Hand-over after the visit to an operator of automatic test stations for small plastic housings. He runs the stations himself, and his own fitters repair them. He wants 200 bench-top cylindrical pick-and-place robots a year. Each swings about an upright axis, reaches in and out, moves straight up and down, and holds the part between two fingers.

**Work**
- Parts weigh up to 0.5 kg, are 38 to 41 mm wide, and are dry.
- Stations lie 200 to 275 mm from the swing axis, over 230° of arc centred on the robot's front. Two reject chutes lie at 150° to either side and need 25 mm of descent.
- Fingertips must reach the bench top and rise 75 mm above it.
- A half turn with a part takes 1 s at most. Straight moves run at 400 mm/s or faster.
- Some parts are pressed into sockets with 50 N.
- Placing accuracy is ±0.3 mm.
- Duty is ten cycles a minute over two shifts, in fine plastic dust.

**Room**
- The base fits within 120 x 240 mm, without plugs.
- Nothing stands higher than 400 mm.
- With the arm drawn in, everything turns inside a 500 mm circle.
- Mass is 11 kg at most, so that one fitter can carry it.

**What it fits**
- Bench: two M5 threads 82 mm apart at the front. 170 mm behind them are two holes 88 mm apart for M6 screws from below.
- Cabinet: it holds the drives and controller, and gives 48 V for the axes' motors and 24 V for the rest. The motors together may be rated at 280 W. Its cables end in M12 plugs.
- His maintenance system reads temperature and vibration signals.

**Safety**
When the guard opens, the robot makes a category 1 stop to IEC 60204-1. The swing rests within 35°, and nothing sinks afterwards.

**Repair**
Belts, bearings and cables must be trade sizes that his fitters can change with hand tools.

# The design

**What loads the arm**

The part weighs only 5 N, so the 50 N press sets the static load. At full reach, 306 mm from the axis, it tips the arm with 50 × 0.306 = 15.3 N m.

The swing drive is set by inertia. I estimate 2.8 kg at 0.2 m and 1.4 kg at 0.3 m, which is 0.24 kg m². With the hub and the motor's rotor it comes to about 0.27. A half turn in 1 s at 360°/s leaves 0.5 s for each ramp, so it needs 12.6 rad/s² and 3.4 N m.

**Which axis carries which**

The lift could stand on the hub and raise the whole arm. It would then move about 3.5 kg on every pick. With the lift slide at the arm's outer end, only about 1.4 kg goes up and down, part included. The price is that the lift slide rides on the radial one and adds to the swing's inertia. I accept that, because the swing drive can carry it.

The radial stroke is 125 mm and takes the gripper from 181 to 306 mm. The lift stroke is 100 mm. Drawn up, the fingertips stand 83.5 mm above the bench, so 16.5 mm of stroke is left over on a flat bench. This spare limits how tall the hub may grow.

**Motors folded back beside the slides**

A motor in line with the radial screw would end 166 + 10 + 103 = 279 mm behind the axis and sweep a 558 mm circle. In line with the lift screw it would reach 296 + 10 + 103 = 409 mm up. Both break the limits. Each motor therefore lies beside its slide and drives the screw through a 1:1 belt on 58.5 mm centres. The rearmost corner then turns on a radius of 209 mm, and the lift's belt cover ends at 338 mm.

**Two slides of one pattern**

Both slides use a 45 mm square body with a 32 mm barrel, a 12 x 10 ball screw and a 12 mm rail with two blocks. Caps, belt parts and motors are the same on both, so one set of these spares serves both.

- **Force:** 0.32 N m × 2π × 0.85 / 0.010 m = 170 N, against 50 N for pressing. At 3000 rpm the slide runs at 500 mm/s.
- **Screw life:** (2500 / 170)³ is about 3200 million turns, or 32,000 km. Two shifts of ten cycles a minute cover under 1000 km a year.
- **Radial rail:** the blocks stand 71 mm apart, and the gripper is 253 mm beyond the outer one at any stroke. Pressing puts 50 × (253 + 71) / 71 = 228 N on that block, rated at 2.84 kN.
- **Holding:** a 10 mm lead lets a load drive the screw backwards, so both motors have spring brakes.

A matched pair of angular contact bearings holds each screw without end play. The nut pushes a hollow rod through a bush and a wiper, which strips dust off the rod. The barrel breathes through an open 3 mm vent. The rail stays open beneath the carriage.

**Turning the arm from inside a flat base**

A flat 0.2 N m motor fits inside the 48 mm high base. A belt alone would need about 17:1. With an 18-tooth pulley of 2 mm pitch, the large one would be 195 mm across, wider than the base may be. I use two stages: 18 to 90 teeth by belt, then 17 to 102 by helical gears. That is 30:1 and gives 0.2 × 30 × 0.92 = 5.5 N m, or 11 at the drive's limit.

The encoder sits on the motor, so gear play reaches the fingertips. The pinion's two bearings sit in one eccentric sleeve, which is turned to close the mesh and then clamped. The gears run in a closed grease chamber, with the belt below it behind a hatch.

A single crossed roller bearing, 50 x 66 x 8, carries the arm. Pressing loads it with about 2 × 15.3 / 0.058 = 530 N, against 7.2 kN static. Two spaced ball bearings would make the hub taller and use up the lift's spare stroke.

A pin between two hard rubber buffers ends the swing at 172° to either side. The arm brings ½ × 0.27 × 6.28² = 5.3 J, and each buffer is meant for 5.5 J. That margin is thin, and a drive still pushing with 11 N m uses it up within 1° of squeeze. Before release the buffers must be made to take more, drive included, and be tested.

**Holding the part**

A 13 mm gear motor turns a pinion between two racks: 0.35 N m / 3.6 mm / 2 = 49 N each. I expect 32 N at each finger after friction. Rubber pads at a friction of 0.8 hold 2 × 32 × 0.8 = 51 N. Lifting at 1 g while swinging at full reach asks √(9.8² + 6²) = 11.5 N.

Pressing with 50 N would use up all of that grip. For pressing, the part's top must therefore bear on the four screw heads under the fingers. The gap runs from 46 mm open to 34 mm closed.

**Cables that neither twist nor snag**

Seven cables go to the arm. Led straight through the hub, they would twist through 344° in a few centimetres. A slip ring in the hub takes them instead. Above it they plug into a manifold with a window underneath, so a fitter can change one cable without lifting the arm off. Three corrugated conduits carry them on. Five M12 sockets sit in the base's rear face.

**Making 200 a year**

- **Housings, hub, caps and plates:** aluminium 6061, milled or turned from stock. The volume doesn't carry casting tools, and the bearing seats need machining in any case.
- **Slide bodies:** extruded 6063, because milling can't reach into the undercut slots cheaply. The ends and the rail seat are milled in one set-up, so they are square to each other.
- **Swing gears and jaws:** 42CrMo4, with hardened teeth.
- **Base hatch, manifold cover and motor plate:** laser-cut 5052 sheet.

**Assembly and service**

1. The table, gear pair and swing motor are built into the upper housing, and the mesh is set while it is open.
2. The lower housing closes the base. Belt, slip ring, lower sockets and sensor board go in from below.
3. The hub, manifold and saddle are stacked on top.
4. Each slide is built on the bench and clamped on. A dowel sets its position, so a replacement returns to the same place.
5. The gripper follows, and the cables are plugged in last.

The slide belts sit under covers held by two screws. The swing belt needs the robot off the bench.

**Check against the brief**

- **Arc of 230°:** met, 260° with full lift. Further round, the controller limits descent to 30 mm, because the hand would strike the base's tail or plugs.
- **Chutes at 150° with 25 mm:** met, 172° and 30 mm.
- **Stations at 200 to 275 mm:** met, 181 to 306 mm.
- **Bench top to 75 mm:** met, 83.5 mm. The last 16.5 mm of stroke need a table edge or a pedestal.
- **Parts 38 to 41 mm wide, 0.5 kg:** width met; the grip is to be tested. An oily part would need a slower swing.
- **Half turn in 1 s:** about 0.8 s at rated torque, to be tested.
- **400 mm/s:** met, 500.
- **Ten cycles a minute:** 2 × 1 s of swing, 4 × 84 / 400 of lift, 2 × 125 / 400 of reach and 2 × 6 / 18 of grip make 4.1 s of the 6 s, before the straight moves' ramps. Met if the half turn is.
- **Pressing with 50 N:** drive, rail and table bearing carry it. The arm's bending is to be tested.
- **±0.3 mm:** to be tested. I estimate at worst 3.7 arcmin of lost motion, or 0.33 mm in all at full reach.
- **Base 120 x 240 mm:** met, 100 x 206 with sockets.
- **Height 400 mm:** about 350 over the highest conduit as drawn. Above the lift's belt cover, 400 − 338 = 62 mm are free for the screw's brake, whose height is still to be checked.
- **500 mm circle:** met, 418.
- **11 kg:** about 9 kg by estimate, to be weighed.
- **Bench holes, voltages and M12 plugs:** met, with 5.5 mm holes 82 mm apart for M5, M6 threads 88 mm apart and 170 mm behind them, 48 and 24 V, and five M12 sockets. The encoders' 5 V comes from the drives.
- **280 W:** met, 63 + 100 + 100 + 3 = 266 W.
- **Stop within 35°:** 5.3 J / 11 N m = 0.48 rad, or 28°, plus 3.6° for each 10 ms of delay; to be tested. If the slide brakes closed only as the drives let go, the lift could sink a little before its brake grips. After 0.3 s the safety relay must therefore take the 24 V from the brakes, and cut the drives' torque only 0.1 s later; also to be tested. That nothing sinks afterwards is still missed: the lift's brake holds through its belt, so a torn belt would let the hand sink. The lift's screw must have a spring brake of its own; its height, its weight, which eats into the thin margin of the swing's buffers, and how the belt comes off past it have to be worked out. The swing has no holding brake. If power fails, its shorted motor needs about 55°, which misses the 35°, and the lift may sink a little before its brake grips. Capacitors in the cabinet must carry both drives and the controls through a full stop, until the brakes grip; their size has to be worked out.
- **Dust and two shifts:** to be tested. The open rails need wiping, the barrels' vents have no filter yet and must get one before release, and slip ring and flexing conduits are the likely wear parts.
- **Temperature and vibration:** met by a board in the base, which sends four analogue signals to the cabinet but doesn't measure at the slides.
- **Trade sizes and hand tools:** met for belts and the arm's cables. In the base, the slip ring and the lower sockets form one loom and come out together. The bearings are trade sizes too, but the swing pinion's and the rods' bushes are pressed in place. They need a puller or a press, and after a change at the pinion the mesh must be set again. From the first delivery we therefore stock ready-made spares for his fitters, dearer than bare bearings: the loom, the pinion with its bearings, and the front cap with its bush. These aren't trade sizes, so here the need stays missed unless he agrees to them, which we have yet to ask.

The model that follows doesn't yet show the lift screw's brake, the capacitors, the stronger swing buffers or the vents' filters, and its relay still cuts the torque and the brakes' 24 V at the same moment. We won't release the robot until all four are built in and tested, together with the later torque cut.

design.py (build123d, millimetres) builds the pieces and their assembly, and ends with product, the parts list, where each made piece names the folder of its shop programs. Its other words: bodies: what moves as one, the first standing still; joins: how the copies of a body hold; joints: a tree, each at 0 in the pose drawn; stops: copies that meet at the end of a range; couples: gears, screws, belts and cables; cables: drawn only; order: each copy with the way it comes from, and how far; show: about six seconds of the product at work; stands: false if it is held, hung or bolted down; mounted: what a wall, door or bench holds; carries: the load of its use; yearly: how many are made in a year; spec: the ratings, loads, sizes and flows of such a product; drives: what moves each axis; tools: tool points with their payload; tolerances: datums, sizes and fits that matter, by piece. Part 1 of 4:

FILE: design.py
"""Cylindrical pick-and-place robot: rotary table, radial slide, lift slide and two-finger gripper."""
import math

from build123d import *


# ---------------------------------------------------------------- standards
PITCH = {1.6: 0.35, 2: 0.4, 2.5: 0.45, 3: 0.5, 4: 0.7, 5: 0.8, 6: 1}  # ISO 261 coarse threads
CLEAR = {1.6: 1.8, 2: 2.4, 2.5: 2.9, 3: 3.4, 4: 4.5, 5: 5.5, 6: 6.6}  # ISO 273 clearance holes
HEAD = {1.6: 3, 2: 3.8, 2.5: 4.5, 3: 5.5, 4: 7, 5: 8.5, 6: 10}  # ISO 4762 heads
KEY = {1.6: 1.5, 2: 1.5, 2.5: 2, 3: 2.5, 4: 3, 5: 4, 6: 5}
SINK = {1.6: 3.4, 2: 4.2, 3: 6, 4: 7.5, 5: 9.5, 6: 11}  # counterbores
SINK_DEEP = {1.6: 1.8, 2: 1.2, 3: 3.2, 4: 4.2, 5: 5.5, 6: 6.5}
COUNTERSINK = 1.8  # depth for an ISO 10642 M3
LEAD_IN = 0.5  # chamfer on seats and spigots
SLIP = 0.04  # play of a pilot, taken off the spigot
TIGHT, TIGHT_PIN, TIGHT_PLASTIC = 0.004, 0.02, 0.1  # interference of a bearing (k5), a dowel and an acetal bush
DOWEL_PLAY = 0.03  # the piece that goes onto a pair of dowels is reamed oversize
NIP, SHIM = 0.3, 0.2  # a clamped ring stands proud of its seat; shims are chosen to take up end play
UP, DOWN, RIGHT, LEFT, BACK, FRONT = (0, 0, 1), (0, 0, -1), (1, 0, 0), (-1, 0, 0), (0, 1, 0), (0, -1, 0)
STANDING, HANGING = (Align.CENTER, Align.CENTER, Align.MIN), (Align.CENTER, Align.CENTER, Align.MAX)


def ring_of(radius, angles):
    return [(radius * math.cos(math.radians(a)), radius * math.sin(math.radians(a))) for a in angles]


def corners(x, y):
    return [(x, y), (-x, y), (-x, -y), (x, -y)]


def pair(x, y):
    return [(-x, y), (x, y)]


# HTD 3M and GT 2M belts and pulleys. A belt is its teeth, those of the driven and the motor pulley, and its pitch
BELT_W, PULLEY_FACE, PULLEY_RIM, PULLEY_HUB, PULLEY_HUB_L = 9, 10.3, 1.2, 14, 7.5
BELT_BACK, BELT_LAND, PULLEY_GROOVE = 0.27, 0.127, (0.8, 0.67, 0.29)  # in pitches
BELT_TOOTH = [(0.12, 0.38), (0.22, 0.31), (0.29, 0.18), (0.33, 0)]
PULLEY_W = PULLEY_FACE + 2 * PULLEY_RIM
FLAT, SET_TURNS = 0.5, (0, 90)  # depth of a shaft's flats, and the angles of a pulley's two set screws
KEY_W, KEY_L, KEY_SEAT, KEY_WAY = 2, 10, 1.2, 1  # DIN 6885 key, and its depths in shaft and hub


def pitch_radius(belt, pulley):
    return belt[1 + pulley] * belt[3] / (2 * math.pi)


def belt_centres(belt):
    r1, r2, length = pitch_radius(belt, 0), pitch_radius(belt, 1), belt[0] * belt[3]
    span = length / 2
    for _ in range(20):
        lean = math.asin((r1 - r2) / span)
        span = (length - r1 * (math.pi + 2 * lean) - r2 * (math.pi - 2 * lean)) / (2 * math.cos(lean))
    return span


# ---------------------------------------------------------------- rotary table: origin on the swing axis, y to the rear
BASE_TURN = 44  # the housing's angle under the arm
BASE_W, BASE_L, BASE_H, BASE_SEAM, BASE_CORNER = 100, 200, 48, 24, 3
BASE_REAR = BASE_L - BASE_W / 2
BASE_WALL, REAR_WALL, GEAR_ROOF, BAY_ROOF, MOTOR_ROOF = 6, 4, 30, 41, 45.5
WEB_Z, GEAR_FLOOR = 17, 20  # the web between the belt room and the greased gear chamber
ROOM_R, ROOM_END = BASE_W / 2 - BASE_WALL, BASE_REAR - REAR_WALL
ROOM_W, ROOM_NOSE, ROOM_CORNER, BOARD_ROOF, BOARD_ROOF_END, WEB_END = 76.4, 20, 3.2, 9.5, -3.5, 79  # belt room
BAY, NICHE = [(70, 34), (52, 46)], [(52, 6.5), (43, 17)]  # widths and lengths of the wiring bay, and of the room for the upper sockets' flanges
HATCH_T, HATCH_LEDGE, HATCH_EAR, HATCH_PLAY = 3, 1.8, 5, 0.2  # to belt, board and wiring from below
HATCH_SCREWS = [*pair(42.5, -12), *pair(42.5, 53), *pair(42.5, 118)]
GUIDE_L, GUIDE_H, GUIDE_INNER, GUIDE_OUTER, GUIDE_R, GUIDE_SINK = 58, 13.5, 23.5, 32.8, 31, 4.5  # fences beside the pulley
GUIDE_HOLES, LANE = [(28.2, -24.5), (28.2, 24.5)], (GUIDE_OUTER + ROOM_W / 2) / 2
BASE_SCREWS = [(-43, -30), (30, -43), *pair(42, 142)]
BASE_DOWELS = [(47, 5), (47, 110)]
BENCH_HOLES = pair(41, -41)
BENCH_THREADS = pair(44, 129)  # M6 from below
SPARE_THREADS = pair(24.5, 135)
CLIP_SCREWS, P_CLIP_REACH, P_CLIP_TURN = pair(20, 123), 9.5, 113
P_CLIP_BORE, P_CLIP_R = 3, 2.5  # loop round the swing motor's leads
LABEL_W, LABEL_H, LABEL_T, LABEL_R, LABEL_Z = 31, 21, 0.3, 4, 35
# IEC 61076-2 M12 sockets with leads, fitted from inside and staggered so that each has room for a plug and fingers
SOCKET_THREAD, SOCKET_LEAD, SOCKET_HOLE, SOCKET_FLANGE, SOCKET_FACE, SOCKET_TAIL, SOCKET_NUT = 16, 1.5, 16.25, 20, 10, 9, (19, 3)
SOCKET_PITCH, SOCKET_LOW = 25, 13.5
SOCKET_HIGH = SOCKET_LOW + SOCKET_PITCH * math.sin(math.radians(60))
MONITOR_W, MONITOR_L, MONITOR_Y, MONITOR_Z, BOARD_T = 48, 22, -31, 8.5, 1.6  # it hangs face down
MONITOR_HOLES = pair(20, -2)
MONITOR_PLUGS = {"lift": -19, "radial": -11.5, "gripper": -3.8, "home": 3.9, "socket": 15.5}  # along its rear edge
CAPSULE_D, CAPSULE_TOP, CAPSULE_FLANGE, CAPSULE_FLANGE_T, CAPSULE_ROOM = 25, 76, 32, 2, 22.5  # capsule slip ring
CAPSULE_SCREWS, OUTLET_D, OUTLET_Z, DRUM_D, DRUM_TOP = corners(12.5, 12.5), 18, 4, 19, 73
ROTOR_D, ROTOR_FLATS, ROTOR_TOP, FORK_W, FORK_L, FORK_CORE = 16, 11.6, 83, 12, 28, 11.5  # a slot in the hub disc drives its rotor loosely
HOME_OUTLINE = [(-49, 32), (-42, 24), (-33, 26), (-19, 38), (-20, 56), (-30, 61), (-49, 42)]
HOME_H, HOME_SCREWS = 8, [(-44, 35), (-30, 54)]
HOME_LEAD, FLAG_Z, FLAG_TURN = (-35, 42), 53, 51  # the magnet covers the swing's last 9 degrees, so homing always runs that way
SLEEVE_BORE = 4  # a soft tube lines the hole for the sensor's lead
MAGNET_D, MAGNET_H, MAGNET_SEAT, MAGNET_DEEP = 6, 3, 6.1, 3.4

CROSS_BORE, CROSS_D, CROSS_W, CROSS_Z = 50, 66, 8, 32.5  # crossed roller bearing
CROSS_TOP, CROSS_SHOULDER = CROSS_Z + CROSS_W, 60.5
SEAL_BORE, SEAL_D, SEAL_W = 55, 63, 5
RETAINER_D, RETAINER_TOP = 80, 47
RETAINER_SCREWS = ring_of(36, [22.5 + 45 * k for k in range(8)])
MODULE, HELIX, GEAR_TEETH, PINION_TEETH, BACKLASH = 0.8, 15, 102, 17, 0.03  # helical stage 6:1
GEAR_Z, GEAR_W, GEAR_HUB, GEAR_BORE, PINION_W, PINION_FLAT = 21, 8, 54, 33, 9, 6
GEAR_PD, PINION_PD = [MODULE * n / math.cos(math.radians(HELIX)) for n in (GEAR_TEETH, PINION_TEETH)]
PINION_Y, PINION_Z = (GEAR_PD + PINION_PD) / 2, GEAR_Z - (PINION_W - GEAR_W) / 2
GEAR_SCREWS = ring_of(21, range(0, 360, 60))
SMALL_BEARING = (8, 16, 5)  # 688
PINION_LOW, PINION_HIGH, PINION_COLLAR, BEARING_RELIEF, PINION_ROOM = 15, 30.5, 10.5, 13, 19  # bearing seats
PINION_SEAT, PINION_END = SMALL_BEARING[0] + TIGHT, SMALL_BEARING[0] - 0.02
# One eccentric carries both bearings. With the table open it is turned by a pin until the mesh has 0.01 of play at its tightest, and clamped
ECCENTRIC_D, THROW, ECCENTRIC_Z, ECCENTRIC_FLANGE, ECCENTRIC_FLANGE_Z, MESH_WINDOW = 20, 0.4, 14, 36, 27, 4
SETTING_R, SETTING_ANGLES, SETTING_TURN, SETTING_PIN, SETTING_THREAD, SETTING_WASHER = 14, (15, 165), 15, 3, 7.5, (3.2, 7, 0.5)
O_RING_D, O_CORD, O_GROOVE_D, O_GROOVE_W, O_RING_Z = 19.5, 1, 21.5, 1.3, (WEB_Z + GEAR_FLOOR) / 2  # seals the eccentric in the web
# Swing stop: the ends of a groove under the gear meet a pin, whose block slides between two buffers of 90 Shore A; each takes 5.5 J
SWING_HALF, STOP_R, STOP_PIN, STOP_GROOVE, STOP_GROOVE_DEEP = 172, 34, (5, 12), 6.4, 3.5
STOP_Z, STOP_TRACK, STOP_BLOCK_TURN, STOP_TRACK_TURN, STOP_BUFFER_W = 12, 19, 13, 77, 14
SWING_RANGE = [BASE_TURN - 90 + side * SWING_HALF for side in (-1, 1)]  # to each side of the base's front
SWING_BELT, SWING_PULLEY_Z, SWING_HUB_L, PULLEY_RECESS = (110, 90, 18, 2), 3.8, 5, (24, 3)
SWING_MOTOR_Y = PINION_Y + belt_centres(SWING_BELT)
SWING_MOTOR_D, SWING_MOTOR_H, SWING_PILOT, SWING_SHAFT = 50, 21, 20, 6
SWING_MOTOR_SCREWS = ring_of(20, (30, 150, 210, 330))
MOTOR_PLATE, MOTOR_PLATE_SCREWS = (72, 32, 3), corners(30, 8)
TENSION = 1.8  # travel in the slides' belt-tension slots
SWING_TRAVEL, SWING_SLACK = 4, 1.1  # the swing motor's, and its middle: the belt slackens enough to pass the flanges

# ---------------------------------------------------------------- hub, manifold and saddle: x along the arm
FLANGE_D, HUB_D, FLANGE_Z, RING_Z, DISC_Z, MANIFOLD_Z, SADDLE_Z, SADDLE_TOP = 77, 82, 47.5, 59.5, 75, 90, 115, 126
SPINDLE_Z, SPINDLE_BORE, CABLE_BORE, HUB_PILOT, TOP_PILOT, PILOT_H = 29.5, 33, 30, 45, 36, 2
HUB_CIRCLE, POCKET_W, POCKET_Z = 34.5, 11, 67.5
RING_ANGLES = range(30, 360, 60)
RING_SCREWS = ring_of(HUB_CIRCLE, RING_ANGLES)
HUB_DOWELS = ring_of(HUB_CIRCLE, (0, 180))
DISC_SCREWS = ring_of(HUB_CIRCLE, (60, 120, 240, 300))
SADDLE_SCREWS, SADDLE_DOWELS = ring_of(23, (0, 60, 120, 180)), pair(32, -16)
MANIFOLD_W, MANIFOLD_FRONT, MANIFOLD_D, MANIFOLD_R = 102, -65, 32, 10
NECK_R, GALLERY_Z = 29, 96
GALLERY = [(44, -59), (44, -39), (23.5, -27.5), (23.5, -4)]  # its right side
PLUG_WALL_Y, PLUG_WALL_T, PLUG_PITCH = -19, 2.5, 14  # the arm's cables plug into the slip ring's leads at a slotted wall
PLUG_SLOTS = [(k * PLUG_PITCH, PLUG_WALL_Y) for k in (-1, 0, 1)]  # radial slide, lift slide, gripper
LINK_W, LINK_L, POWER_LINK_H, SIGNAL_LINK_H = 10, 20, 7, 4  # mated plugs; each passes a conduit fitting
WINDOW_Y, WINDOW, WINDOW_COVER, WINDOW_COVER_T = -51.5, (60, 14, 6.5), (86, 20, 6.5), 3  # a finger reaches them from below
WINDOW_SCREWS = pair(37, WINDOW_Y)
SADDLE_L, MOUNT_W = 128, 70
PORT_Y, PORT_PITCH = -50, 34
PORTS = [(k * PORT_PITCH, PORT_Y) for k in (-1, 0, 1)]
CLAMP_L, CLAMP_H, CLAMP_PITCH, CLAMP_Y, CLAMP_X, CLAMP_TONGUE = 32, 15.5, 21, 29, 34, 3
CLAMP_HEEL, CLAMP_RELIEF = 2.5, 0.3  # the clamp rocks on its heel and squeezes with its tongue

# ---------------------------------------------------------------- slides: z along the screw from the body's rear face, x toward the carriage
PROFILE, PROFILE_R = 45, 4
HALF = PROFILE / 2
RADIAL_L, LIFT_L, RADIAL_REAR = 230, 170, -166
RADIAL_STROKE, LIFT_STROKE = 125, 100
SLOT_AT, SLOT_W, SLOT_DEEP = 9, 5.6, 5
SLOT_LEDGE = HALF - SLOT_AT - SLOT_W / 2  # where a clamp's tongue bears
SLOT_INSIDE, SLOT_LIP, BARREL = 8, 1.5, 32
VENT_D, VENT_Z = 3, 30  # the barrel breathes through the face behind the motor
TIES, TIE_DEEP = corners(17, 17), 12
CAP_T, PLATE_GAP, PLATE_T = 10, 4, 11
NOSE = CAP_T + PLATE_GAP + PLATE_T  # from the body's front face to the tool face
SPIGOT, REAR_SPIGOT, FRONT_SPIGOT, SCREW_PASS = 31.7, 7, 5, 18
CARRIAGE_START, CARRIAGE_LOW, CARRIAGE_WEB, CARRIAGE_TOP = 5, 23, 34, 39
CHANNEL_W = 28
DOVETAIL_DEEP, DOVETAIL_DOWN = 1.5, 3.2
TOOL_ROW, TOOL_PITCH, TOOL_ROWS = 17.5, 21, 5  # M4 holes in the carriage's top
PLATE_SCREWS, FACE_SCREWS, FACE_DOWELS = (-12, 0, 12), corners(14, 14), [(0, -14), (0, 14)]
RAIL_W, RAIL_H, RAIL_WAIST, RAIL_PITCH, RAIL_SINK, RAIL_START, RAIL_EXTRA = 12, 8, 10, 25, 4.5, 2, 5  # miniature 12
BLOCK_W, BLOCK_L, BLOCK_STEEL, BLOCK_H, BLOCK_GAP, BLOCK_FIRST = 27, 34.7, 21.7, 13, 3, 23
BLOCK_SCREWS, BLOCK_SINK = corners(10, 7.5), 3
RAIL_SEAT = CARRIAGE_WEB - BLOCK_H
SCREW_D, SCREW_LEAD, SCREW_END, SCREW_TAIL, SCREW_SHORT = 12, 10, 6, 8, 14  # ball screw
SCREW_BEARING, BEARING_PROUD = (8, 22, 7), 1.5  # 708 pair, back to back and preloaded by the lock nut; it also centres the belt plate
BEARING_Z = -CAP_T - BEARING_PROUD
SCREW_SHOULDER = BEARING_Z + 2 * SCREW_BEARING[2]
E_GROOVE, E_OUTSIDE, E_THICK, E_LAND = 6, 12, 0.7, 2.5  # DIN 6799 clip behind the tail bush
BUFFER_D, BUFFER_BORE, REAR_BUFFER_BORE, BUFFER_T = 30, 21, 14, 3
NUT_D, NUT_L, NUT_THREAD, NUT_NOSE, NUT_FLATS = 24, 30, 20, 8, 22
NUT_Z = REAR_SPIGOT + BUFFER_T
HOLDER_Z, HOLDER_L, HOLDER_D, HOLDER_FLATS, FLATS_L = NUT_Z + NUT_L, 22, 31, 27, 10
HOLDER_END = HOLDER_Z + HOLDER_L
RING_MAGNET = (24, 30, 4)  # the slot sensor sees it at any angle
HOLDER_MAGNET = HOLDER_END - RING_MAGNET[2]
ROD_D, ROD_BORE, ROD_THREAD, PLUG_THREAD, PLUG_COLLAR, PLUG_FLATS, PLUG_PILOT = 20, 14, 18, 15, 3, 17, 10
ROD_FLOAT = 0.6  # play of the pilot in the front plate: the bush centres the rod, whose screw is tightened last, retracted
FINE, THREAD_L, RELIEF = 1, 10, 2  # pitch, length and run-out of the rod's threads
BUSH_D, BUSH_L, WIPER_D, WIPER_L = 23, 10, 28, 4
STOP_TUBE_D, STOP_TUBE_L = 31, RADIAL_L - FRONT_SPIGOT - BUFFER_T - HOLDER_END - RADIAL_STROKE  # its face covers the whole buffer
SLIDE_BELT = (59, 20, 20, 3)
FOLD = belt_centres(SLIDE_BELT)  # screw to motor
BELT_PLATE_T, COVER_H, COVER_EDGE, NOTCH_W, NOTCH_H = 10, 22, 2, 5, 3.5
COVER_Z = -CAP_T - BELT_PLATE_T
COVER_WALL, BELT_WELL, BELT_WELL_DEEP, PILOT_GUIDE, PULLEY_Z = 2.5, 23.5, 5, 2.7, -16
COVER_SCREWS, COVER_RIB, COVER_SINK = [(-21, 0), (-37, 0)], 9, 7
SERVO_W, SERVO_L, SERVO_FLANGE, SERVO_SEAM, WASHER_T = 40, 103, 5, 68, 1.2
SERVO_PILOT, SERVO_SHAFT, SERVO_SHAFT_L, SERVO_CIRCLE = 30, 8, 25, 23  # 40 mm servo flange
SERVO_SCREWS = [(x - FOLD, y) for x, y in ring_of(SERVO_CIRCLE, (135, 315))]
POWER_PLUG, ENCODER_PLUG, PLUG_W, PLUG_H, SERVO_TIES = (35, 60), (82, 102), 22, 14, corners(12.2, 12.2)
BRACKET_HOLES, BRACKET_ROW = (-50.5, -65.5), 8
PLATE_THREAD_DEEP, BRACKET_THREAD_DEEP = 7.5, 7.5
SENSOR_Z, SENSOR_L, SENSOR_SCREW = 47, 31, 16

# ---------------------------------------------------------------- adapters
ARM_Z = SADDLE_TOP + HALF
ADAPTER_X, ADAPTER_T, LIFT_CLAMP_UP = RADIAL_REAR + RADIAL_L + NOSE, 12, 8.5
LIFT_X, LIFT_TOP = ADAPTER_X + ADAPTER_T + HALF, SADDLE_TOP + LIFT_L
TOOL_X, TOOL_Z = LIFT_X + CARRIAGE_TOP, SADDLE_TOP - NOSE
GRIP_ADAPTER_T, GRIP_RISE = 6, 2
SLIDE_DOWELS, DOWEL_DEEP = {RADIAL_L: -RADIAL_REAR, LIFT_L: LIFT_TOP - ARM_Z - LIFT_CLAMP_UP}, 4  # each body is located along its clamps

# ---------------------------------------------------------------- gripper: origin in the middle of its underside, jaws along y
GRIP_W, GRIP_L, GRIP_H, LID_T, LID_Z = 25, 41, 55.5, 2, 8.5
GRIP_X = TOOL_X + GRIP_ADAPTER_T + GRIP_W / 2
NECK_W, TEE_W, TEE_Z, RACK_Z = 6, 10, 3, 8
GRIP_ROOM, SHELF_Z, SHELF_TOP, GRIP_ROOF, JAW_PLAY = 14, 12.5, 16, 52.5, 0.04
LID_SCREWS = [(x, z) for x in (-9.5, 9.5) for z in (11.5, 52, 28.5)]
GRIP_SCREWS, SIDE_SLOT_Z, SIDE_SLOT_W, SIDE_SLOT_DEEP = pair(10, 28), 6, 4, 3.5
GRIP_DOWELS = pair(10, 40)
GRIP_MOTOR_D, GRIP_MOTOR_L, GRIP_SHAFT, GRIP_BOSS, GRIP_HATCH, PINION_HATCH = 13, 32, 3, 5, 13.5, 8.5
GRIP_MOTOR_SCREWS = [(0, -5), (0, 5)]
GRIP_MODULE, GRIP_TEETH, GRIP_PINION_W, GRIP_BACKLASH, RACK_TIP, RACK_LIFT = 0.4, 18, 4, 0.04, 3.2, 0.2
GRIP_PR = GRIP_MODULE * GRIP_TEETH / 2
RACK_GAPS = [k * math.pi * GRIP_MODULE for k in range(-7, 3)]
JAW_OUT, JAW_DROP = 25, 2.5
JAW_IN, JAW_STROKE, RACK_LEDGE = 10.5, 6, RACK_Z + RACK_LIFT
GRIP_PINION_Z, GRIP_HUB, GRIP_HUB_L, GRIP_CLIP, GRIP_SHAFT_END = 8.25, 6, 3, (1.9, 4.5, 0.5), 3.5  # a DIN 6799 clip carries the pinion
FINGER_W, FINGER_OUT, FINGER_T, FINGER_TOP, FINGER_FOOT, FINGER_TIP = 8.5, 27, 4, -1.5, -9, -19.5
FINGER_SCREWS = [(0, -19.5), (0, -13.5)]
PAD_T = 1.5  # rubber facing within the finger's thickness
PAD_SEAT = FINGER_T - PAD_T - FINGER_OUT
GRIP_BOARD_W, GRIP_BOARD_L, GRIP_BOARD_T, GRIP_BOARD_Z, GRIP_BOARD_OFF = 13, 35, 1, 34.25, 2
GRIP_BOARD_HOLES, GRIP_PLUGS, GRIP_PLUG_H = [(0, -14.5), (0, 14.5)], 9, 4.3

# ---------------------------------------------------------------- conduits
CONDUIT_D, CONDUIT_ROOT, CONDUIT_BORE, CONDUIT_PITCH, CONDUIT_RIB = 21.2, 18.6, 16.5, 3.5, 2.5  # nominal width 17
FITTING_THREAD, FITTING_PITCH, FITTING_TAIL = 20, 1.5, 11  # M20 x 1.5, EN 60423
FITTING_FLATS, FITTING_D, FITTING_HEX, FITTING_H = 26, 30.5, 15, 36
BRACKET_W, BRACKET_T, BRACKET_REACH, BRACKET_LEG = 31, 10, 20, 29
BRACKET_X = BRACKET_HOLES[0] + BRACKET_T  # its shelf, on the radial belt plate
MOTOR_CABLE, ENCODER_CABLE, GRIP_CABLE, SENSOR_CABLE, HARNESS, MOTOR_CORE, CORE = 5, 4, 3, 2.6, 2, 1.2, 0.6  # diameters
BEND = 3.1  # radius of a cable's bends, in diameters
CLIP_W, CLIP_H, CLIP_L, CLIP_FOOT, CLIP_AXIS, CLIP_ROW = 27, 15, 35, 21, 21, 4


# ================================================================ features
def at(point, way=UP):
    return Location(Plane(origin=point, z_dir=way))


def level(points, z, way=UP):
    return [at((x, y, z), way) for x, y in points]


def bore(places, d, depth, lead_in=0):
    with Locations(*places):
        Cylinder(d / 2, depth, align=HANGING, mode=Mode.SUBTRACT)
        if lead_in:
            Cone(d / 2, d / 2 + lead_in, lead_in, align=HANGING, mode=Mode.SUBTRACT)


def tapped(places, size, depth):
    """A blind thread, with its core hole three pitches deeper."""
    bore(places, size, depth)
    bore(places, size - PITCH[size], depth + 3 * PITCH[size])


def counterbored(places, size, through, deep=None):
    bore(places, CLEAR[size], through)
    bore(places, SINK[size], deep or SINK_DEEP[size])


def sunk(places, depth):
    return [place * Pos(0, 0, -depth) for place in places]


def cut_flats(reach, turns, z, length):
    """Flats that lie reach from the axis, from z upward."""
    with Locations(*[Rot(0, 0, turn) * Pos(reach, 0, z) for turn in turns]):
        Box(reach, 4 * reach, length, align=(Align.MIN, Align.CENTER, Align.MIN), mode=Mode.SUBTRACT)


def arc_slot(radius, middle, half, width):
    """A slot for a pin that turns by half to each side of the angle middle."""
    with BuildSketch() as slot:
        SlotArc(Edge.make_three_point_arc(*ring_of(radius, (middle - half, middle, middle + half))), width)
    return slot.sketch


def track_sector(width, start, end, corner):
    """Part of the swing stop's track, between two angles from the base's front."""
    outer, inner = [ring_of(STOP_R + side * width / 2, (start - 90, (start + end) / 2 - 90, end - 90)) for side in (1, -1)]
    with BuildSketch() as sector:
        with BuildLine():
            ThreePointArc(*outer)
            Line(outer[2], inner[2])
            ThreePointArc(*inner[::-1])
            Line(inner[0], outer[0])
        make_face()
        fillet(sector.vertices(), corner)
    return sector.sketch


def half_section(outside, inside):
    """Corners (r, z) of a turned piece from its steps (diameter, z) or (diameter, z, chamfer), both listed upward."""
    steps = [*outside, *inside[::-1]]
    points = [Vector(step[0] / 2, step[1]) for step in steps]
    result = []
    for k, (step, point) in enumerate(zip(steps, points)):
        neighbours = (points[k - 1], points[(k + 1) % len(points)])
        result += [point + (other - point).normalized() * step[2] for other in neighbours] if len(step) > 2 else [point]
    return [(point.X, point.Y) for point in result]


def turned(outside, inside):
    with BuildSketch(Plane.XZ) as section:
        Polygon(*half_section(outside, inside), align=None)
    return section.sketch


def plain_ring(inner, outer, length, edge=0.3):
    return [(outer, 0, edge), (outer, length, edge)], [(inner, 0, edge), (inner, length, edge)]


def gear_face(module, teeth, backlash, helix=0):
    """Transverse section of a 20 degree involute gear, with a tooth on +x."""
    slant = math.cos(math.radians(helix))
    pitch, pressure = module * teeth / slant / 2, math.atan(math.tan(math.radians(20)) / slant)
    base, root, tip = pitch * math.cos(pressure), pitch - 1.25 * module, pitch + module
    start = max(base, root)

    def flank(k, side, r):
        roll = math.acos(base / max(r, base))
        half = (math.pi / teeth - backlash / pitch) / 2 + math.tan(pressure) - pressure - math.tan(roll) + roll
        return Vector(r, 0).rotate(Axis.Z, 360 * k / teeth + side * math.degrees(half))

    edges = []
    for k in range(teeth):
        for side in (-1, 1):
            edges.append(Edge.make_three_point_arc(*[flank(k, side, r) for r in (start, pitch, tip)]))
            if root < start:
                edges.append(Edge.make_line(flank(k, side, root), flank(k, side, start)))
        edges += [Edge.make_line(flank(k, -1, tip), flank(k, 1, tip)), Edge.make_line(flank(k, 1, root), flank(k + 1, -1, root))]
    face = Face(Wire(edges))
    return face if face.normal_at().Z > 0 else -face


def helical_teeth(teeth, helix, z, width):
    twist = math.degrees(2 * width * math.sin(math.radians(helix)) / (MODULE * teeth))
    face = Pos(0, 0, z) * Rot(0, 0, -twist / 2) * gear_face(MODULE, teeth, BACKLASH, helix)
    return Solid.extrude_linear_with_rotation(face, (0, 0, z), (0, 0, width), twist)


# ================================================================ sections of the turned pieces: outside, inside
RETAINER = ([(RETAINER_D, CROSS_TOP, 0.3), (RETAINER_D, RETAINER_TOP, 0.3)],
            [(CROSS_SHOULDER, CROSS_TOP), (CROSS_SHOULDER, RETAINER_TOP - SEAL_W), (SEAL_D, RETAINER_TOP - SEAL_W), (SEAL_D, RETAINER_TOP, LEAD_IN)])
SPINDLE = ([(CROSS_BORE, SPINDLE_Z, LEAD_IN), (CROSS_BORE, CROSS_TOP), (SEAL_BORE, CROSS_TOP, LEAD_IN), (SEAL_BORE, FLANGE_Z),
            (FLANGE_D, FLANGE_Z, LEAD_IN), (FLANGE_D, RING_Z, LEAD_IN), (HUB_PILOT - SLIP, RING_Z), (HUB_PILOT - SLIP, RING_Z + PILOT_H, LEAD_IN)],
           [(SPINDLE_BORE, SPINDLE_Z), (SPINDLE_BORE, RING_Z + PILOT_H, LEAD_IN)])
HUB_RING = ([(HUB_D, RING_Z, LEAD_IN), (HUB_D, DISC_Z - 1, LEAD_IN), (HUB_D - 4, DISC_Z - 1), (HUB_D - 4, DISC_Z),
             (HUB_PILOT - SLIP, DISC_Z), (HUB_PILOT - SLIP, DISC_Z + PILOT_H, LEAD_IN)],
            [(HUB_PILOT, RING_Z, LEAD_IN), (HUB_PILOT, RING_Z + PILOT_H + 0.2), (CABLE_BORE, RING_Z + PILOT_H + 0.2), (CABLE_BORE, DISC_Z + PILOT_H, LEAD_IN)])
HUB_DISC = ([(HUB_D, DISC_Z, LEAD_IN), (HUB_D, MANIFOLD_Z, LEAD_IN), (TOP_PILOT - SLIP, MANIFOLD_Z), (TOP_PILOT - SLIP, MANIFOLD_Z + PILOT_H, LEAD_IN)],
            [(HUB_PILOT, DISC_Z, LEAD_IN), (HUB_PILOT, DISC_Z + PILOT_H + 0.2), (FORK_CORE, DISC_Z + PILOT_H + 0.2), (FORK_CORE, MANIFOLD_Z + PILOT_H)])
PINION_TOP = PINION_HIGH + SMALL_BEARING[2]
PINION_SHOULDER = PINION_LOW + SMALL_BEARING[2]
PINION_SHAFT = ([(PINION_END, SWING_PULLEY_Z, LEAD_IN), (PINION_END, PINION_LOW), (PINION_SEAT, PINION_LOW), (PINION_SEAT, PINION_SHOULDER),
                 (PINION_COLLAR, PINION_SHOULDER), (PINION_COLLAR, PINION_HIGH), (PINION_SEAT, PINION_HIGH), (PINION_SEAT, PINION_TOP, LEAD_IN)],
                [(0, SWING_PULLEY_Z), (0, PINION_TOP)])
ECCENTRIC = ([(ECCENTRIC_D - SLIP, ECCENTRIC_Z, LEAD_IN), (ECCENTRIC_D - SLIP, ECCENTRIC_FLANGE_Z), (ECCENTRIC_FLANGE, ECCENTRIC_FLANGE_Z),
              (ECCENTRIC_FLANGE, GEAR_ROOF), (ECCENTRIC_D - SLIP, GEAR_ROOF), (ECCENTRIC_D - SLIP, PINION_TOP - SHIM, 0.3)],
             [(0, ECCENTRIC_Z), (0, PINION_TOP - SHIM)])
HOLDER = ([(HOLDER_D, HOLDER_Z, LEAD_IN), (HOLDER_D, HOLDER_MAGNET, LEAD_IN), (RING_MAGNET[0] - 0.2, HOLDER_MAGNET), (RING_MAGNET[0] - 0.2, HOLDER_END, 0.3)],
          [(NUT_THREAD, HOLDER_Z), (NUT_THREAD, HOLDER_Z + 9.5), (NUT_THREAD - FINE, HOLDER_Z + 9.5), (NUT_THREAD - FINE, HOLDER_Z + 11.5),
           (ROD_THREAD, HOLDER_Z + 11.5), (ROD_THREAD, HOLDER_END)])
ROD_END = ([(PLUG_THREAD, -PLUG_COLLAR - THREAD_L, 0.7), (PLUG_THREAD, -PLUG_COLLAR - RELIEF), (PLUG_THREAD - 1.4, -PLUG_COLLAR - RELIEF),
            (PLUG_THREAD - 1.4, -PLUG_COLLAR), (ROD_D - 0.5, -PLUG_COLLAR), (ROD_D - 0.5, 0, LEAD_IN), (PLUG_PILOT - ROD_FLOAT, 0), (PLUG_PILOT - ROD_FLOAT, 1.5, 0.3)],
           [(6, -PLUG_COLLAR - THREAD_L), (6, 1.5)])
TAIL_BUSH = plain_ring(SCREW_TAIL - TIGHT_PLASTIC, ROD_BORE - 0.3, SCREW_TAIL, LEAD_IN)
STOP_TUBE = plain_ring(ROD_D + 0.05, STOP_TUBE_D, STOP_TUBE_L, LEAD_IN)


def rod_section(length):
    start, end, d = HOLDER_END - THREAD_L, length + CAP_T + PLATE_GAP - PLUG_COLLAR, ROD_D - 0.06
    return ([(ROD_THREAD, start, 0.7), (ROD_THREAD, HOLDER_END - RELIEF), (ROD_THREAD - 1.4, HOLDER_END - RELIEF), (ROD_THREAD - 1.4, HOLDER_END),
             (d, HOLDER_END), (d, end, LEAD_IN)],
            [(ROD_BORE, start), (ROD_BORE, end - THREAD_L - RELIEF), (PLUG_THREAD, end - THREAD_L - RELIEF), (PLUG_THREAD, end)])


# ================================================================ rotary table
LOW_SOCKETS = [at((k * SOCKET_PITCH, BASE_REAR, SOCKET_LOW), BACK) for k in (-1, 0, 1)]
HIGH_SOCKETS = [at((k * SOCKET_PITCH, BASE_REAR, SOCKET_HIGH), BACK) for k in (-0.5, 0.5)]
ENCODER_SOCKET, SIGNAL_SOCKET, POWER_SOCKETS = LOW_SOCKETS[0], HIGH_SOCKETS[0], LOW_SOCKETS[1:] + HIGH_SOCKETS[1:]
GUIDES = [Pos(0, PINION_Y, 0) * Rot(0, 0, turn) for turn in (180, 0)]
GUIDE_SCREWS = [(side * x, PINION_Y + y) for side in (-1, 1) for x, y in GUIDE_HOLES]
SETTING_SCREWS = [(THROW + x, PINION_Y + y) for x, y in ring_of(SETTING_R, SETTING_ANGLES)]
TENSION_SCREWS = [(x, y + SWING_MOTOR_Y) for x, y in MOTOR_PLATE_SCREWS]
MONITOR_SCREWS = [(x, y + MONITOR_Y) for x, y in MONITOR_HOLES]


def base_outline(z):
    with BuildSketch(Plane.XY.offset(z)) as outline:
        with Locations((0, BASE_REAR - BASE_L / 2)):
            Rectangle(BASE_W, BASE_L)
        fillet(outline.vertices(), BASE_CORNER)
    return outline.sketch


def room_outline(ledge=0):
    with BuildSketch() as outline:
        with Locations((0, (ROOM_END - ROOM_R) / 2)):
            Rectangle(ROOM_W + 2 * ledge, ROOM_END + ROOM_R + 2 * ledge)
        fillet(outline.vertices().group_by(Axis.Y)[0], ROOM_NOSE + ledge)
        fillet(outline.vertices().group_by(Axis.Y)[-1], ROOM_CORNER + ledge)
    return outline.sketch


def hatch_outline(play=0):
    with BuildSketch() as outline:
        add(room_outline(HATCH_LEDGE - play))
        with Locations(*HATCH_SCREWS):
            Circle(HATCH_EAR - play)
    return outline.sketch


def gear_chamber(z):
    with BuildSketch(Plane.XY.offset(z)) as chamber:
        Circle(ROOM_R)
        with Locations((THROW, PINION_Y)):
            Circle(PINION_ROOM)
    return chamber.sketch


def make_base_lower():
    with BuildPart() as part:
        extrude(base_outline(0), BASE_SEAM)
        extrude(gear_chamber(GEAR_FLOOR), BASE_SEAM, mode=Mode.SUBTRACT)  # it takes 8 g of NLGI 2 grease
        extrude(Pos(0, 0, STOP_Z) * track_sector(STOP_TRACK, -STOP_TRACK_TURN, STOP_TRACK_TURN, 2.1), BASE_SEAM, UP, mode=Mode.SUBTRACT)
        extrude(hatch_outline(), HATCH_T, mode=Mode.SUBTRACT)
        extrude(room_outline(), BOARD_ROOF, mode=Mode.SUBTRACT)
        with BuildSketch():  # belt room
            Circle(CAPSULE_ROOM)
            with Locations((0, ROOM_END)):
                RectangleRounded(ROOM_W, ROOM_END - BOARD_ROOF_END, ROOM_CORNER, align=(Align.CENTER, Align.MAX))
        extrude(amount=WEB_Z, mode=Mode.SUBTRACT)
        with BuildSketch():  # opening to motor and wiring bay
            with Locations((0, ROOM_END)):
                RectangleRounded(ROOM_W, ROOM_END - WEB_END, ROOM_CORNER, align=(Align.CENTER, Align.MAX))
        extrude(amount=BASE_SEAM, mode=Mode.SUBTRACT)
        with Locations(*level(MONITOR_SCREWS, MONITOR_Z)):
            Cylinder(3, BOARD_ROOF - MONITOR_Z, align=STANDING)
        bore(level(MONITOR_SCREWS, STOP_Z), 2.5, STOP_Z)
        bore([at((0, 0, WEB_Z), DOWN)], CAPSULE_D + 0.1, GEAR_FLOOR - WEB_Z, LEAD_IN)
        bore([at((THROW, PINION_Y, GEAR_FLOOR))], ECCENTRIC_D + 0.1, GEAR_FLOOR - WEB_Z)
        with Locations((THROW, PINION_Y, O_RING_Z)):
            Cylinder(O_GROOVE_D / 2, O_GROOVE_W, mode=Mode.SUBTRACT)
        bore(level(CAPSULE_SCREWS + GUIDE_SCREWS, BASE_SEAM), 3, BASE_SEAM - WEB_Z)
        tapped(level(HATCH_SCREWS, HATCH_T, DOWN), 3, 6)
        tapped(level(BASE_SCREWS, BASE_SEAM), 4, 11.5)
        bore(level(BASE_DOWELS, BASE_SEAM), 3 - TIGHT_PIN, BASE_SEAM)
        bore(level([*BENCH_HOLES, HOME_LEAD], BASE_SEAM), CLEAR[5], BASE_SEAM)
        tapped(level(BENCH_THREADS, 0, DOWN), 6, 12)
        bore(LOW_SOCKETS, SOCKET_HOLE, REAR_WALL)
    return part.part


def make_base_hatch():
    with BuildPart() as part:
        extrude(hatch_outline(HATCH_PLAY), HATCH_T)
        bore(level(HATCH_SCREWS, 0, DOWN), CLEAR[3], HATCH_T, COUNTERSINK)
    return part.part


def make_eccentric():
    top = PINION_TOP - SHIM
    with BuildPart() as part:
        revolve(turned(*ECCENTRIC), Axis.Z)
        bore([at((-THROW, 0, top))], SMALL_BEARING[1], top - PINION_LOW, 0.3)  # 688 seats, H7
        bore([at((-THROW, 0, PINION_LOW))], BEARING_RELIEF, PINION_LOW - ECCENTRIC_Z)
        with Locations((0, -MESH_WINDOW, PINION_Z)):  # window for the gear
            Box(ECCENTRIC_FLANGE, ECCENTRIC_FLANGE, PINION_HIGH - PINION_Z, align=(Align.CENTER, Align.MAX, Align.MIN), mode=Mode.SUBTRACT)
        for angle in SETTING_ANGLES:
            extrude(arc_slot(SETTING_R, angle, SETTING_TURN, CLEAR[3]), GEAR_ROOF, UP, mode=Mode.SUBTRACT)
        bore([at((0, SETTING_R, GEAR_ROOF))], SETTING_PIN, GEAR_ROOF - ECCENTRIC_FLANGE_Z)
    return part.part


def make_stop_block():
    with BuildPart() as part:
        extrude(track_sector(STOP_TRACK - 0.4, -STOP_BLOCK_TURN, STOP_BLOCK_TURN, 1), GEAR_FLOOR - STOP_Z, UP)
        bore([at((0, -STOP_R, GEAR_FLOOR - STOP_Z))], STOP_PIN[0] - TIGHT_PIN, GEAR_FLOOR - STOP_Z)
    return part.part


def make_stop_buffer():
    with BuildPart() as part:
        extrude(track_sector(STOP_BUFFER_W, STOP_BLOCK_TURN, STOP_TRACK_TURN, 0.5), GEAR_FLOOR - STOP_Z, UP)
    return part.part


def make_cable_guide():  # the cables are laid in between it and the wall, clear of the pulley
    with BuildPart() as part:
        with BuildSketch(Plane.XY.offset(WEB_Z)):
            with Locations((GUIDE_INNER, 0)):
                Rectangle(GUIDE_OUTER - GUIDE_INNER, GUIDE_L, align=(Align.MIN, Align.CENTER))
            Circle(GUIDE_R, mode=Mode.SUBTRACT)
        extrude(amount=-GUIDE_H)
        counterbored(level(GUIDE_HOLES, WEB_Z - GUIDE_H, DOWN), 3, GUIDE_H, GUIDE_SINK)
    return part.part


def make_base_upper():
    with BuildPart() as part:
        extrude(base_outline(BASE_SEAM), BASE_H - BASE_SEAM)
        extrude(gear_chamber(BASE_SEAM), GEAR_ROOF - BASE_SEAM, mode=Mode.SUBTRACT)
        with BuildSketch(Plane.XY.offset(BASE_SEAM)) as bay:  # wiring bay
            with Locations((0, ROOM_END)):
                for width, length in BAY:
                    Rectangle(width, length, align=(Align.CENTER, Align.MAX))
            fillet(bay.vertices(), ROOM_CORNER)
        extrude(amount=BAY_ROOF - BASE_SEAM, mode=Mode.SUBTRACT)
        with BuildSketch(Plane.XY.offset(BASE_SEAM)):  # motor well
            with Locations((0, SWING_MOTOR_Y - SWING_SLACK)):
                SlotCenterToCenter(SWING_TRAVEL, SWING_MOTOR_D + 2, rotation=90)
            with Locations((0, ROOM_END)):
                for width, length in NICHE:
                    RectangleRounded(width, length, ROOM_CORNER, align=(Align.CENTER, Align.MAX))
        extrude(amount=MOTOR_ROOF - BASE_SEAM, mode=Mode.SUBTRACT)
        bore([at((0, 0, BASE_H))], RETAINER_D + 0.1, BASE_H - CROSS_TOP + NIP, 0.3)
        bore([at((0, 0, CROSS_TOP - NIP))], CROSS_D, CROSS_W - NIP, LEAD_IN)  # crossed roller seat, H7
        bore([at((0, 0, CROSS_Z))], CROSS_SHOULDER, CROSS_Z - GEAR_ROOF)
        tapped(level(RETAINER_SCREWS, CROSS_TOP - NIP), 3, 6)
        bore(level([(THROW, PINION_Y)], GEAR_ROOF, DOWN), ECCENTRIC_D, PINION_TOP + SHIM - GEAR_ROOF, LEAD_IN)
        tapped(level(SETTING_SCREWS, GEAR_ROOF, DOWN), 3, SETTING_THREAD)
        tapped(level(TENSION_SCREWS, BASE_SEAM, DOWN), 4, 9)
        counterbored(level(BASE_SCREWS, BASE_H), 4, BASE_H)
        bore(level(BASE_DOWELS, BASE_H), 3 + DOWEL_PLAY, BASE_H)
        bore(level(BENCH_HOLES, BASE_H), CLEAR[5], BASE_H)
        tapped(level(SPARE_THREADS, BASE_H), 3, 3.5)
        tapped(level(HOME_SCREWS, BASE_H), 3, 6.5)
        bore(level([HOME_LEAD], BASE_H), CLEAR[5], BASE_H)
        bore(level(CLIP_SCREWS, BASE_H), CLEAR[4], BASE_H - BAY_ROOF, 2.25)  # ISO 10642 countersinks
        bore(HIGH_SOCKETS, SOCKET_HOLE, REAR_WALL)
    return part.part


def make_label():
    with BuildPart() as part:
        with BuildSketch():
            RectangleRounded(LABEL_W, LABEL_H, LABEL_R)
        extrude(amount=LABEL_T)
    return part.part


def make_bearing_retainer():
    with BuildPart() as part:
        revolve(turned(*RETAINER), Axis.Z)
        counterbored(level(RETAINER_SCREWS, RETAINER_TOP), 3, RETAINER_TOP - CROSS_TOP)
    return part.part


FLAG = Rot(0, 0, FLAG_TURN) * at((FLANGE_D / 2, 0, FLAG_Z), RIGHT)


def make_spindle():
    with BuildPart() as part:
        revolve(turned(*SPINDLE), Axis.Z)
        bore(level(RING_SCREWS, RING_Z), 4, RING_Z - FLANGE_Z)
        bore(level(HUB_DOWELS, RING_Z), 4 + DOWEL_PLAY, RING_Z - FLANGE_Z)
        tapped(level(GEAR_SCREWS, SPINDLE_Z, DOWN), 3, 8)
        bore([FLAG], MAGNET_SEAT, MAGNET_DEEP)  # home magnet
    return part.part


def stop_groove():
    return arc_slot(STOP_R, 0, SWING_HALF - math.degrees((STOP_GROOVE - STOP_PIN[0]) / 2 / STOP_R), STOP_GROOVE)


def make_hollow_gear():
    with BuildPart() as part:
        add(helical_teeth(GEAR_TEETH, -HELIX, GEAR_Z, GEAR_W))
        with Locations((0, 0, GEAR_Z + GEAR_W)):
            Cylinder(GEAR_HUB / 2, CROSS_Z - GEAR_Z - GEAR_W, align=STANDING)
        bore([at((0, 0, CROSS_Z))], CROSS_BORE, CROSS_Z - SPINDLE_Z + NIP, LEAD_IN)  # register, H6 on the spindle's h6
        roots = part.edges().filter_by(GeomType.CIRCLE).filter_by_position(Axis.Z, GEAR_Z + GEAR_W - 0.1, SPINDLE_Z + 0.1)
        fillet([edge for edge in roots if edge.length > CROSS_BORE], LEAD_IN)
        bore([at((0, 0, CROSS_Z))], GEAR_BORE, CROSS_Z - GEAR_Z)
        counterbored(level(GEAR_SCREWS, GEAR_Z, DOWN), 3, SPINDLE_Z - GEAR_Z)
        extrude(stop_groove(), GEAR_Z + STOP_GROOVE_DEEP, UP, mode=Mode.SUBTRACT)
        fillet(part.edges(Select.LAST).group_by(Axis.Z)[-1], LEAD_IN)
    return part.part


def make_key():
    with BuildPart() as part:
        with BuildSketch():
            SlotOverall(KEY_L, KEY_W)
        extrude(amount=KEY_W)
        chamfer(part.edges().filter_by(Plane.XY), 0.2)
    return part.part


def make_pinion_shaft():
    with BuildPart() as part:
        revolve(turned(*PINION_SHAFT), Axis.Z)
        add(helical_teeth(PINION_TEETH, HELIX, PINION_Z, PINION_W))
        with BuildSketch(Plane.YZ.offset(SMALL_BEARING[0] / 2 - KEY_SEAT)):  # key seat, open at the end
            with Locations((0, SWING_PULLEY_Z)):
                SlotOverall(2 * KEY_L, KEY_W, rotation=90)
        extrude(amount=KEY_W, mode=Mode.SUBTRACT)
        cut_flats(SMALL_BEARING[0] / 2 - FLAT, SET_TURNS[1:], SWING_PULLEY_Z + (PULLEY_W - PINION_FLAT) / 2, PINION_FLAT)
    return part.part


def make_motor_plate():
    with BuildPart() as part:
        with BuildSketch():
            RectangleRounded(*MOTOR_PLATE[:2], 3)
            Circle(SWING_PILOT / 2 + 0.15, mode=Mode.SUBTRACT)
            with Locations(*SWING_MOTOR_SCREWS):
                Circle(CLEAR[3] / 2, mode=Mode.SUBTRACT)
            with Locations(*[(x, y + SWING_SLACK) for x, y in MOTOR_PLATE_SCREWS]):
                SlotCenterToCenter(SWING_TRAVEL, CLEAR[4], rotation=90, mode=Mode.SUBTRACT)
        extrude(amount=MOTOR_PLATE[2])
    return part.part


def make_monitor_board():
    with BuildPart() as part:
        with BuildSketch():
            RectangleRounded(MONITOR_W, MONITOR_L, 1)
            with Locations(*MONITOR_HOLES):
                Circle(2.7 / 2, mode=Mode.SUBTRACT)
        extrude(amount=BOARD_T)
    return part.part


# ================================================================ hub, manifold and saddle
def make_hub_ring():
    with BuildPart() as part:
        revolve(turned(*HUB_RING), Axis.Z)
        with BuildSketch(Plane.XY.offset(POCKET_Z)):  # open pockets for the screw heads
            with PolarLocations(HUB_CIRCLE + POCKET_W / 2, len(RING_ANGLES), RING_ANGLES[0]):
                SlotCenterToCenter(POCKET_W, POCKET_W)
        extrude(amount=DISC_Z - POCKET_Z, mode=Mode.SUBTRACT)
        bore(level(RING_SCREWS, POCKET_Z), CLEAR[4], POCKET_Z - RING_Z)
        bore(level(DISC_SCREWS, DISC_Z), 4, DISC_Z - RING_Z)
        bore(level(HUB_DOWELS, DISC_Z), 4 - TIGHT_PIN, DISC_Z - RING_Z)
    return part.part


def make_hub_disc():
    with BuildPart() as part:
        revolve(turned(*HUB_DISC), Axis.Z)
        with BuildSketch(Plane.XY.offset(DISC_Z)):  # fork for the slip ring's rotor
            SlotOverall(FORK_L, FORK_W)
        extrude(amount=SADDLE_Z - DISC_Z, mode=Mode.SUBTRACT)
        counterbored(level(DISC_SCREWS, MANIFOLD_Z), 4, MANIFOLD_Z - DISC_Z)
        bore(level(HUB_DOWELS, MANIFOLD_Z), 4 + DOWEL_PLAY, MANIFOLD_Z - DISC_Z)
        bore(level(SADDLE_SCREWS, MANIFOLD_Z), 5, MANIFOLD_Z - DISC_Z)
    return part.part

def make_manifold():
    corner = Vector(MANIFOLD_W / 2 - MANIFOLD_R, MANIFOLD_FRONT + MANIFOLD_D - MANIFOLD_R)
    lean = math.atan2(corner.Y, corner.X) + math.acos((NECK_R - MANIFOLD_R) / corner.length)  # the flanks run in to the round neck
    side = [(MANIFOLD_W / 2, MANIFOLD_FRONT), (MANIFOLD_W / 2, corner.Y + MANIFOLD_R * math.tan(lean / 2))]
    with BuildPart() as part:
        with BuildSketch(Plane.XY.offset(MANIFOLD_Z)) as outline:
            Polygon(*side, (0, NECK_R / math.sin(lean)), *[(-x, y) for x, y in side[::-1]], align=None)
            fillet(outline.vertices().sort_by(Axis.Y)[:4], MANIFOLD_R)
            fillet(outline.vertices().sort_by(Axis.Y)[-1], NECK_R)
        extrude(amount=SADDLE_Z - MANIFOLD_Z)
        with BuildSketch(Plane.XY.offset(GALLERY_Z)) as gallery:  # cable gallery
            Polygon(*GALLERY, *[(-x, y) for x, y in GALLERY[::-1]], align=None)
            fillet(gallery.vertices(), 6.5)
            with Locations((0, PLUG_WALL_Y)):
                Rectangle(MANIFOLD_W, PLUG_WALL_T, mode=Mode.SUBTRACT)
            fillet(gallery.vertices().filter_by_position(Axis.Y, PLUG_WALL_Y - PLUG_WALL_T, PLUG_WALL_Y + PLUG_WALL_T), ROOM_CORNER)
            with Locations(*PLUG_SLOTS):
                Rectangle(LINK_W + 0.1, PLUG_WALL_T)
        extrude(amount=SADDLE_Z - GALLERY_Z, mode=Mode.SUBTRACT)
        for size, depth in ((WINDOW_COVER, WINDOW_COVER_T), (WINDOW, GALLERY_Z - MANIFOLD_Z)):
            with BuildSketch(Plane.XY.offset(MANIFOLD_Z)):
                with Locations((0, WINDOW_Y)):
                    RectangleRounded(*size)
            extrude(amount=depth, mode=Mode.SUBTRACT)
        bore(level(WINDOW_SCREWS, GALLERY_Z), 3, GALLERY_Z - MANIFOLD_Z)
        bore([at((0, 0, SADDLE_Z))], CABLE_BORE, SADDLE_Z - MANIFOLD_Z)
        bore([at((0, 0, MANIFOLD_Z), DOWN)], TOP_PILOT, PILOT_H + 0.2, LEAD_IN)
        bore(level(SADDLE_SCREWS, SADDLE_Z), CLEAR[5], SADDLE_Z - MANIFOLD_Z)
        bore(level(SADDLE_DOWELS, SADDLE_Z), 4 - TIGHT_PIN, SADDLE_Z - MANIFOLD_Z)
    return part.part


def make_manifold_cover():
    width, length, corner = WINDOW_COVER
    with BuildPart() as part:
        with BuildSketch():
            with Locations((0, WINDOW_Y)):
                RectangleRounded(width - 2 * HATCH_PLAY, length - 2 * HATCH_PLAY, corner)
        extrude(amount=WINDOW_COVER_T)
        bore(level(WINDOW_SCREWS, 0, DOWN), CLEAR[3], WINDOW_COVER_T, COUNTERSINK)
    return part.part


CLAMP_HOLES = pair(CLAMP_PITCH / 2, CLAMP_Y)
SADDLE_CLAMPS = [Pos(x, 0, SADDLE_TOP) * Rot(0, 0, turn) for x in (-CLAMP_X, CLAMP_X) for turn in (0, 180)]


def make_saddle():
    thick = SADDLE_TOP - SADDLE_Z
    with BuildPart() as part:
        with BuildSketch(Plane.XY.offset(SADDLE_Z)) as outline:
            Rectangle(SADDLE_L, MOUNT_W)
            Rectangle(MANIFOLD_W, -MANIFOLD_FRONT, align=(Align.CENTER, Align.MAX))  # the manifold's lid
            fillet([v for v in outline.vertices().group_by(Axis.Y)[1] if abs(v.X) < SADDLE_L / 2 - 1], 6.5)
            fillet(outline.vertices().group_by(Axis.Y)[0], MANIFOLD_R)
        extrude(amount=thick)
        bore(level(PORTS, SADDLE_TOP), FITTING_THREAD, thick)
        counterbored(level(SADDLE_SCREWS, SADDLE_TOP), 5, thick)
        bore(level(SADDLE_DOWELS, SADDLE_TOP), 4 + DOWEL_PLAY, thick)
        bore([at((0, 0, SADDLE_TOP))], 4 - TIGHT_PIN, thick)
        bore([clamp * hole for clamp in SADDLE_CLAMPS for hole in level(CLAMP_HOLES, 0)], 5, thick)
    return part.part


def make_profile_clamp():
    """Origin under the middle of the profile that it holds."""
    inner, outer, ledge = HALF + 0.1, MOUNT_W / 2, SLOT_LEDGE
    with BuildPart() as part:
        with BuildSketch(Plane.YZ):
            Polygon((inner, CLAMP_RELIEF), (outer - CLAMP_HEEL, CLAMP_RELIEF), (outer - CLAMP_HEEL, 0), (outer, 0), (outer, CLAMP_H),
                    (HALF - CLAMP_TONGUE, CLAMP_H), (HALF - CLAMP_TONGUE, ledge), (inner, ledge), align=None)
        extrude(amount=CLAMP_L / 2, both=True)
        bore(level([*CLAMP_HOLES, (0, CLAMP_Y)], CLAMP_H), CLEAR[5], CLAMP_H)
    return part.part


# ================================================================ slides
VENT = at((-HALF, 0, VENT_Z), LEFT)


def rail_holes(length, x):
    count = (length + RAIL_EXTRA - 15) // RAIL_PITCH + 1
    middle = RAIL_START + (length + RAIL_EXTRA) / 2
    return [at((x, 0, middle + (k - (count - 1) / 2) * RAIL_PITCH), RIGHT) for k in range(count)]


def block_places(length, stroke):
    return [BLOCK_FIRST, RAIL_START + length + RAIL_EXTRA - stroke - math.ceil(BLOCK_L / 2)]


def block_holes(length, stroke):
    return [at((CARRIAGE_TOP, y, middle + z), RIGHT) for middle in block_places(length, stroke) for y, z in BLOCK_SCREWS]


def plate_holes(length):
    return [at((CARRIAGE_TOP, y, length + NOSE - PLATE_T / 2), RIGHT) for y in PLATE_SCREWS]


def dowel_hole(length):
    return at((-HALF, 0, SLIDE_DOWELS[length]), LEFT)


def body_section():
    with BuildSketch() as section:
        RectangleRounded(PROFILE, PROFILE, PROFILE_R)
        Circle(BARREL / 2, mode=Mode.SUBTRACT)
        with PolarLocations(HALF - SLOT_DEEP, 3, 90, 270):
            with Locations((0, -SLOT_AT), (0, SLOT_AT)):
                Rectangle(SLOT_DEEP, SLOT_W, align=(Align.MIN, Align.CENTER), mode=Mode.SUBTRACT)
                RectangleRounded(SLOT_DEEP - SLOT_LIP, SLOT_INSIDE, 0.4, align=(Align.MIN, Align.CENTER), mode=Mode.SUBTRACT)
    return section.sketch


def slide_body(length):
    with BuildPart() as part:
        extrude(body_section(), length)
        with Locations((HALF, 0, 0)):  # rail seat
            Box(2 * (HALF - RAIL_SEAT), RAIL_W + 0.06, length, align=STANDING, mode=Mode.SUBTRACT)
        bore(rail_holes(length, RAIL_SEAT), 3, 7)
        tapped(level(TIES, 0, DOWN) + level(TIES, length), 4, TIE_DEEP)
        bore([dowel_hole(length)], 4, DOWEL_DEEP)
        bore([VENT], VENT_D, HALF)
    return part.part


def make_radial_body():
    return slide_body(RADIAL_L)


def make_lift_body():
    return slide_body(LIFT_L)


def dovetails(plane, face):
    """The 60 degree clamping grooves beside a tool face; in the plane, x runs across it and y toward it."""
    rise = DOVETAIL_DEEP * math.tan(math.radians(60))
    with BuildSketch(plane) as grooves:
        Polygon((HALF - DOVETAIL_DEEP, face - DOVETAIL_DOWN), (HALF, face - DOVETAIL_DOWN), (HALF, face - DOVETAIL_DOWN + rise), align=None)
        mirror(about=Plane.YZ)
    return grooves.sketch


def slide_carriage(length, stroke):
    end = length + NOSE
    across = Plane(origin=(0, 0, end), x_dir=BACK, z_dir=DOWN)
    with BuildPart() as part:
        with BuildSketch(across):
            with Locations((0, CARRIAGE_LOW)):
                Rectangle(PROFILE, CARRIAGE_TOP - CARRIAGE_LOW, align=(Align.CENTER, Align.MIN))
                Rectangle(CHANNEL_W, CARRIAGE_WEB - CARRIAGE_LOW, align=(Align.CENTER, Align.MIN), mode=Mode.SUBTRACT)
        extrude(amount=end - CARRIAGE_START)
        extrude(dovetails(across, CARRIAGE_TOP), end, dir=DOWN, mode=Mode.SUBTRACT)
        with Locations((0, 0, end)):  # rebate for the front plate
            Box(2 * CARRIAGE_WEB, PROFILE, PLATE_T, align=HANGING, mode=Mode.SUBTRACT)
        counterbored(block_holes(length, stroke) + plate_holes(length), 3, CARRIAGE_TOP - CARRIAGE_WEB, BLOCK_SINK)
        tapped([at((CARRIAGE_TOP, y, end - (k + 1) * TOOL_PITCH), RIGHT) for k in range(TOOL_ROWS) for y in (-TOOL_ROW, TOOL_ROW)], 4, 8)
    return part.part


def make_radial_carriage():
    return slide_carriage(RADIAL_L, RADIAL_STROKE)


def make_lift_carriage():
    return slide_carriage(LIFT_L, LIFT_STROKE)
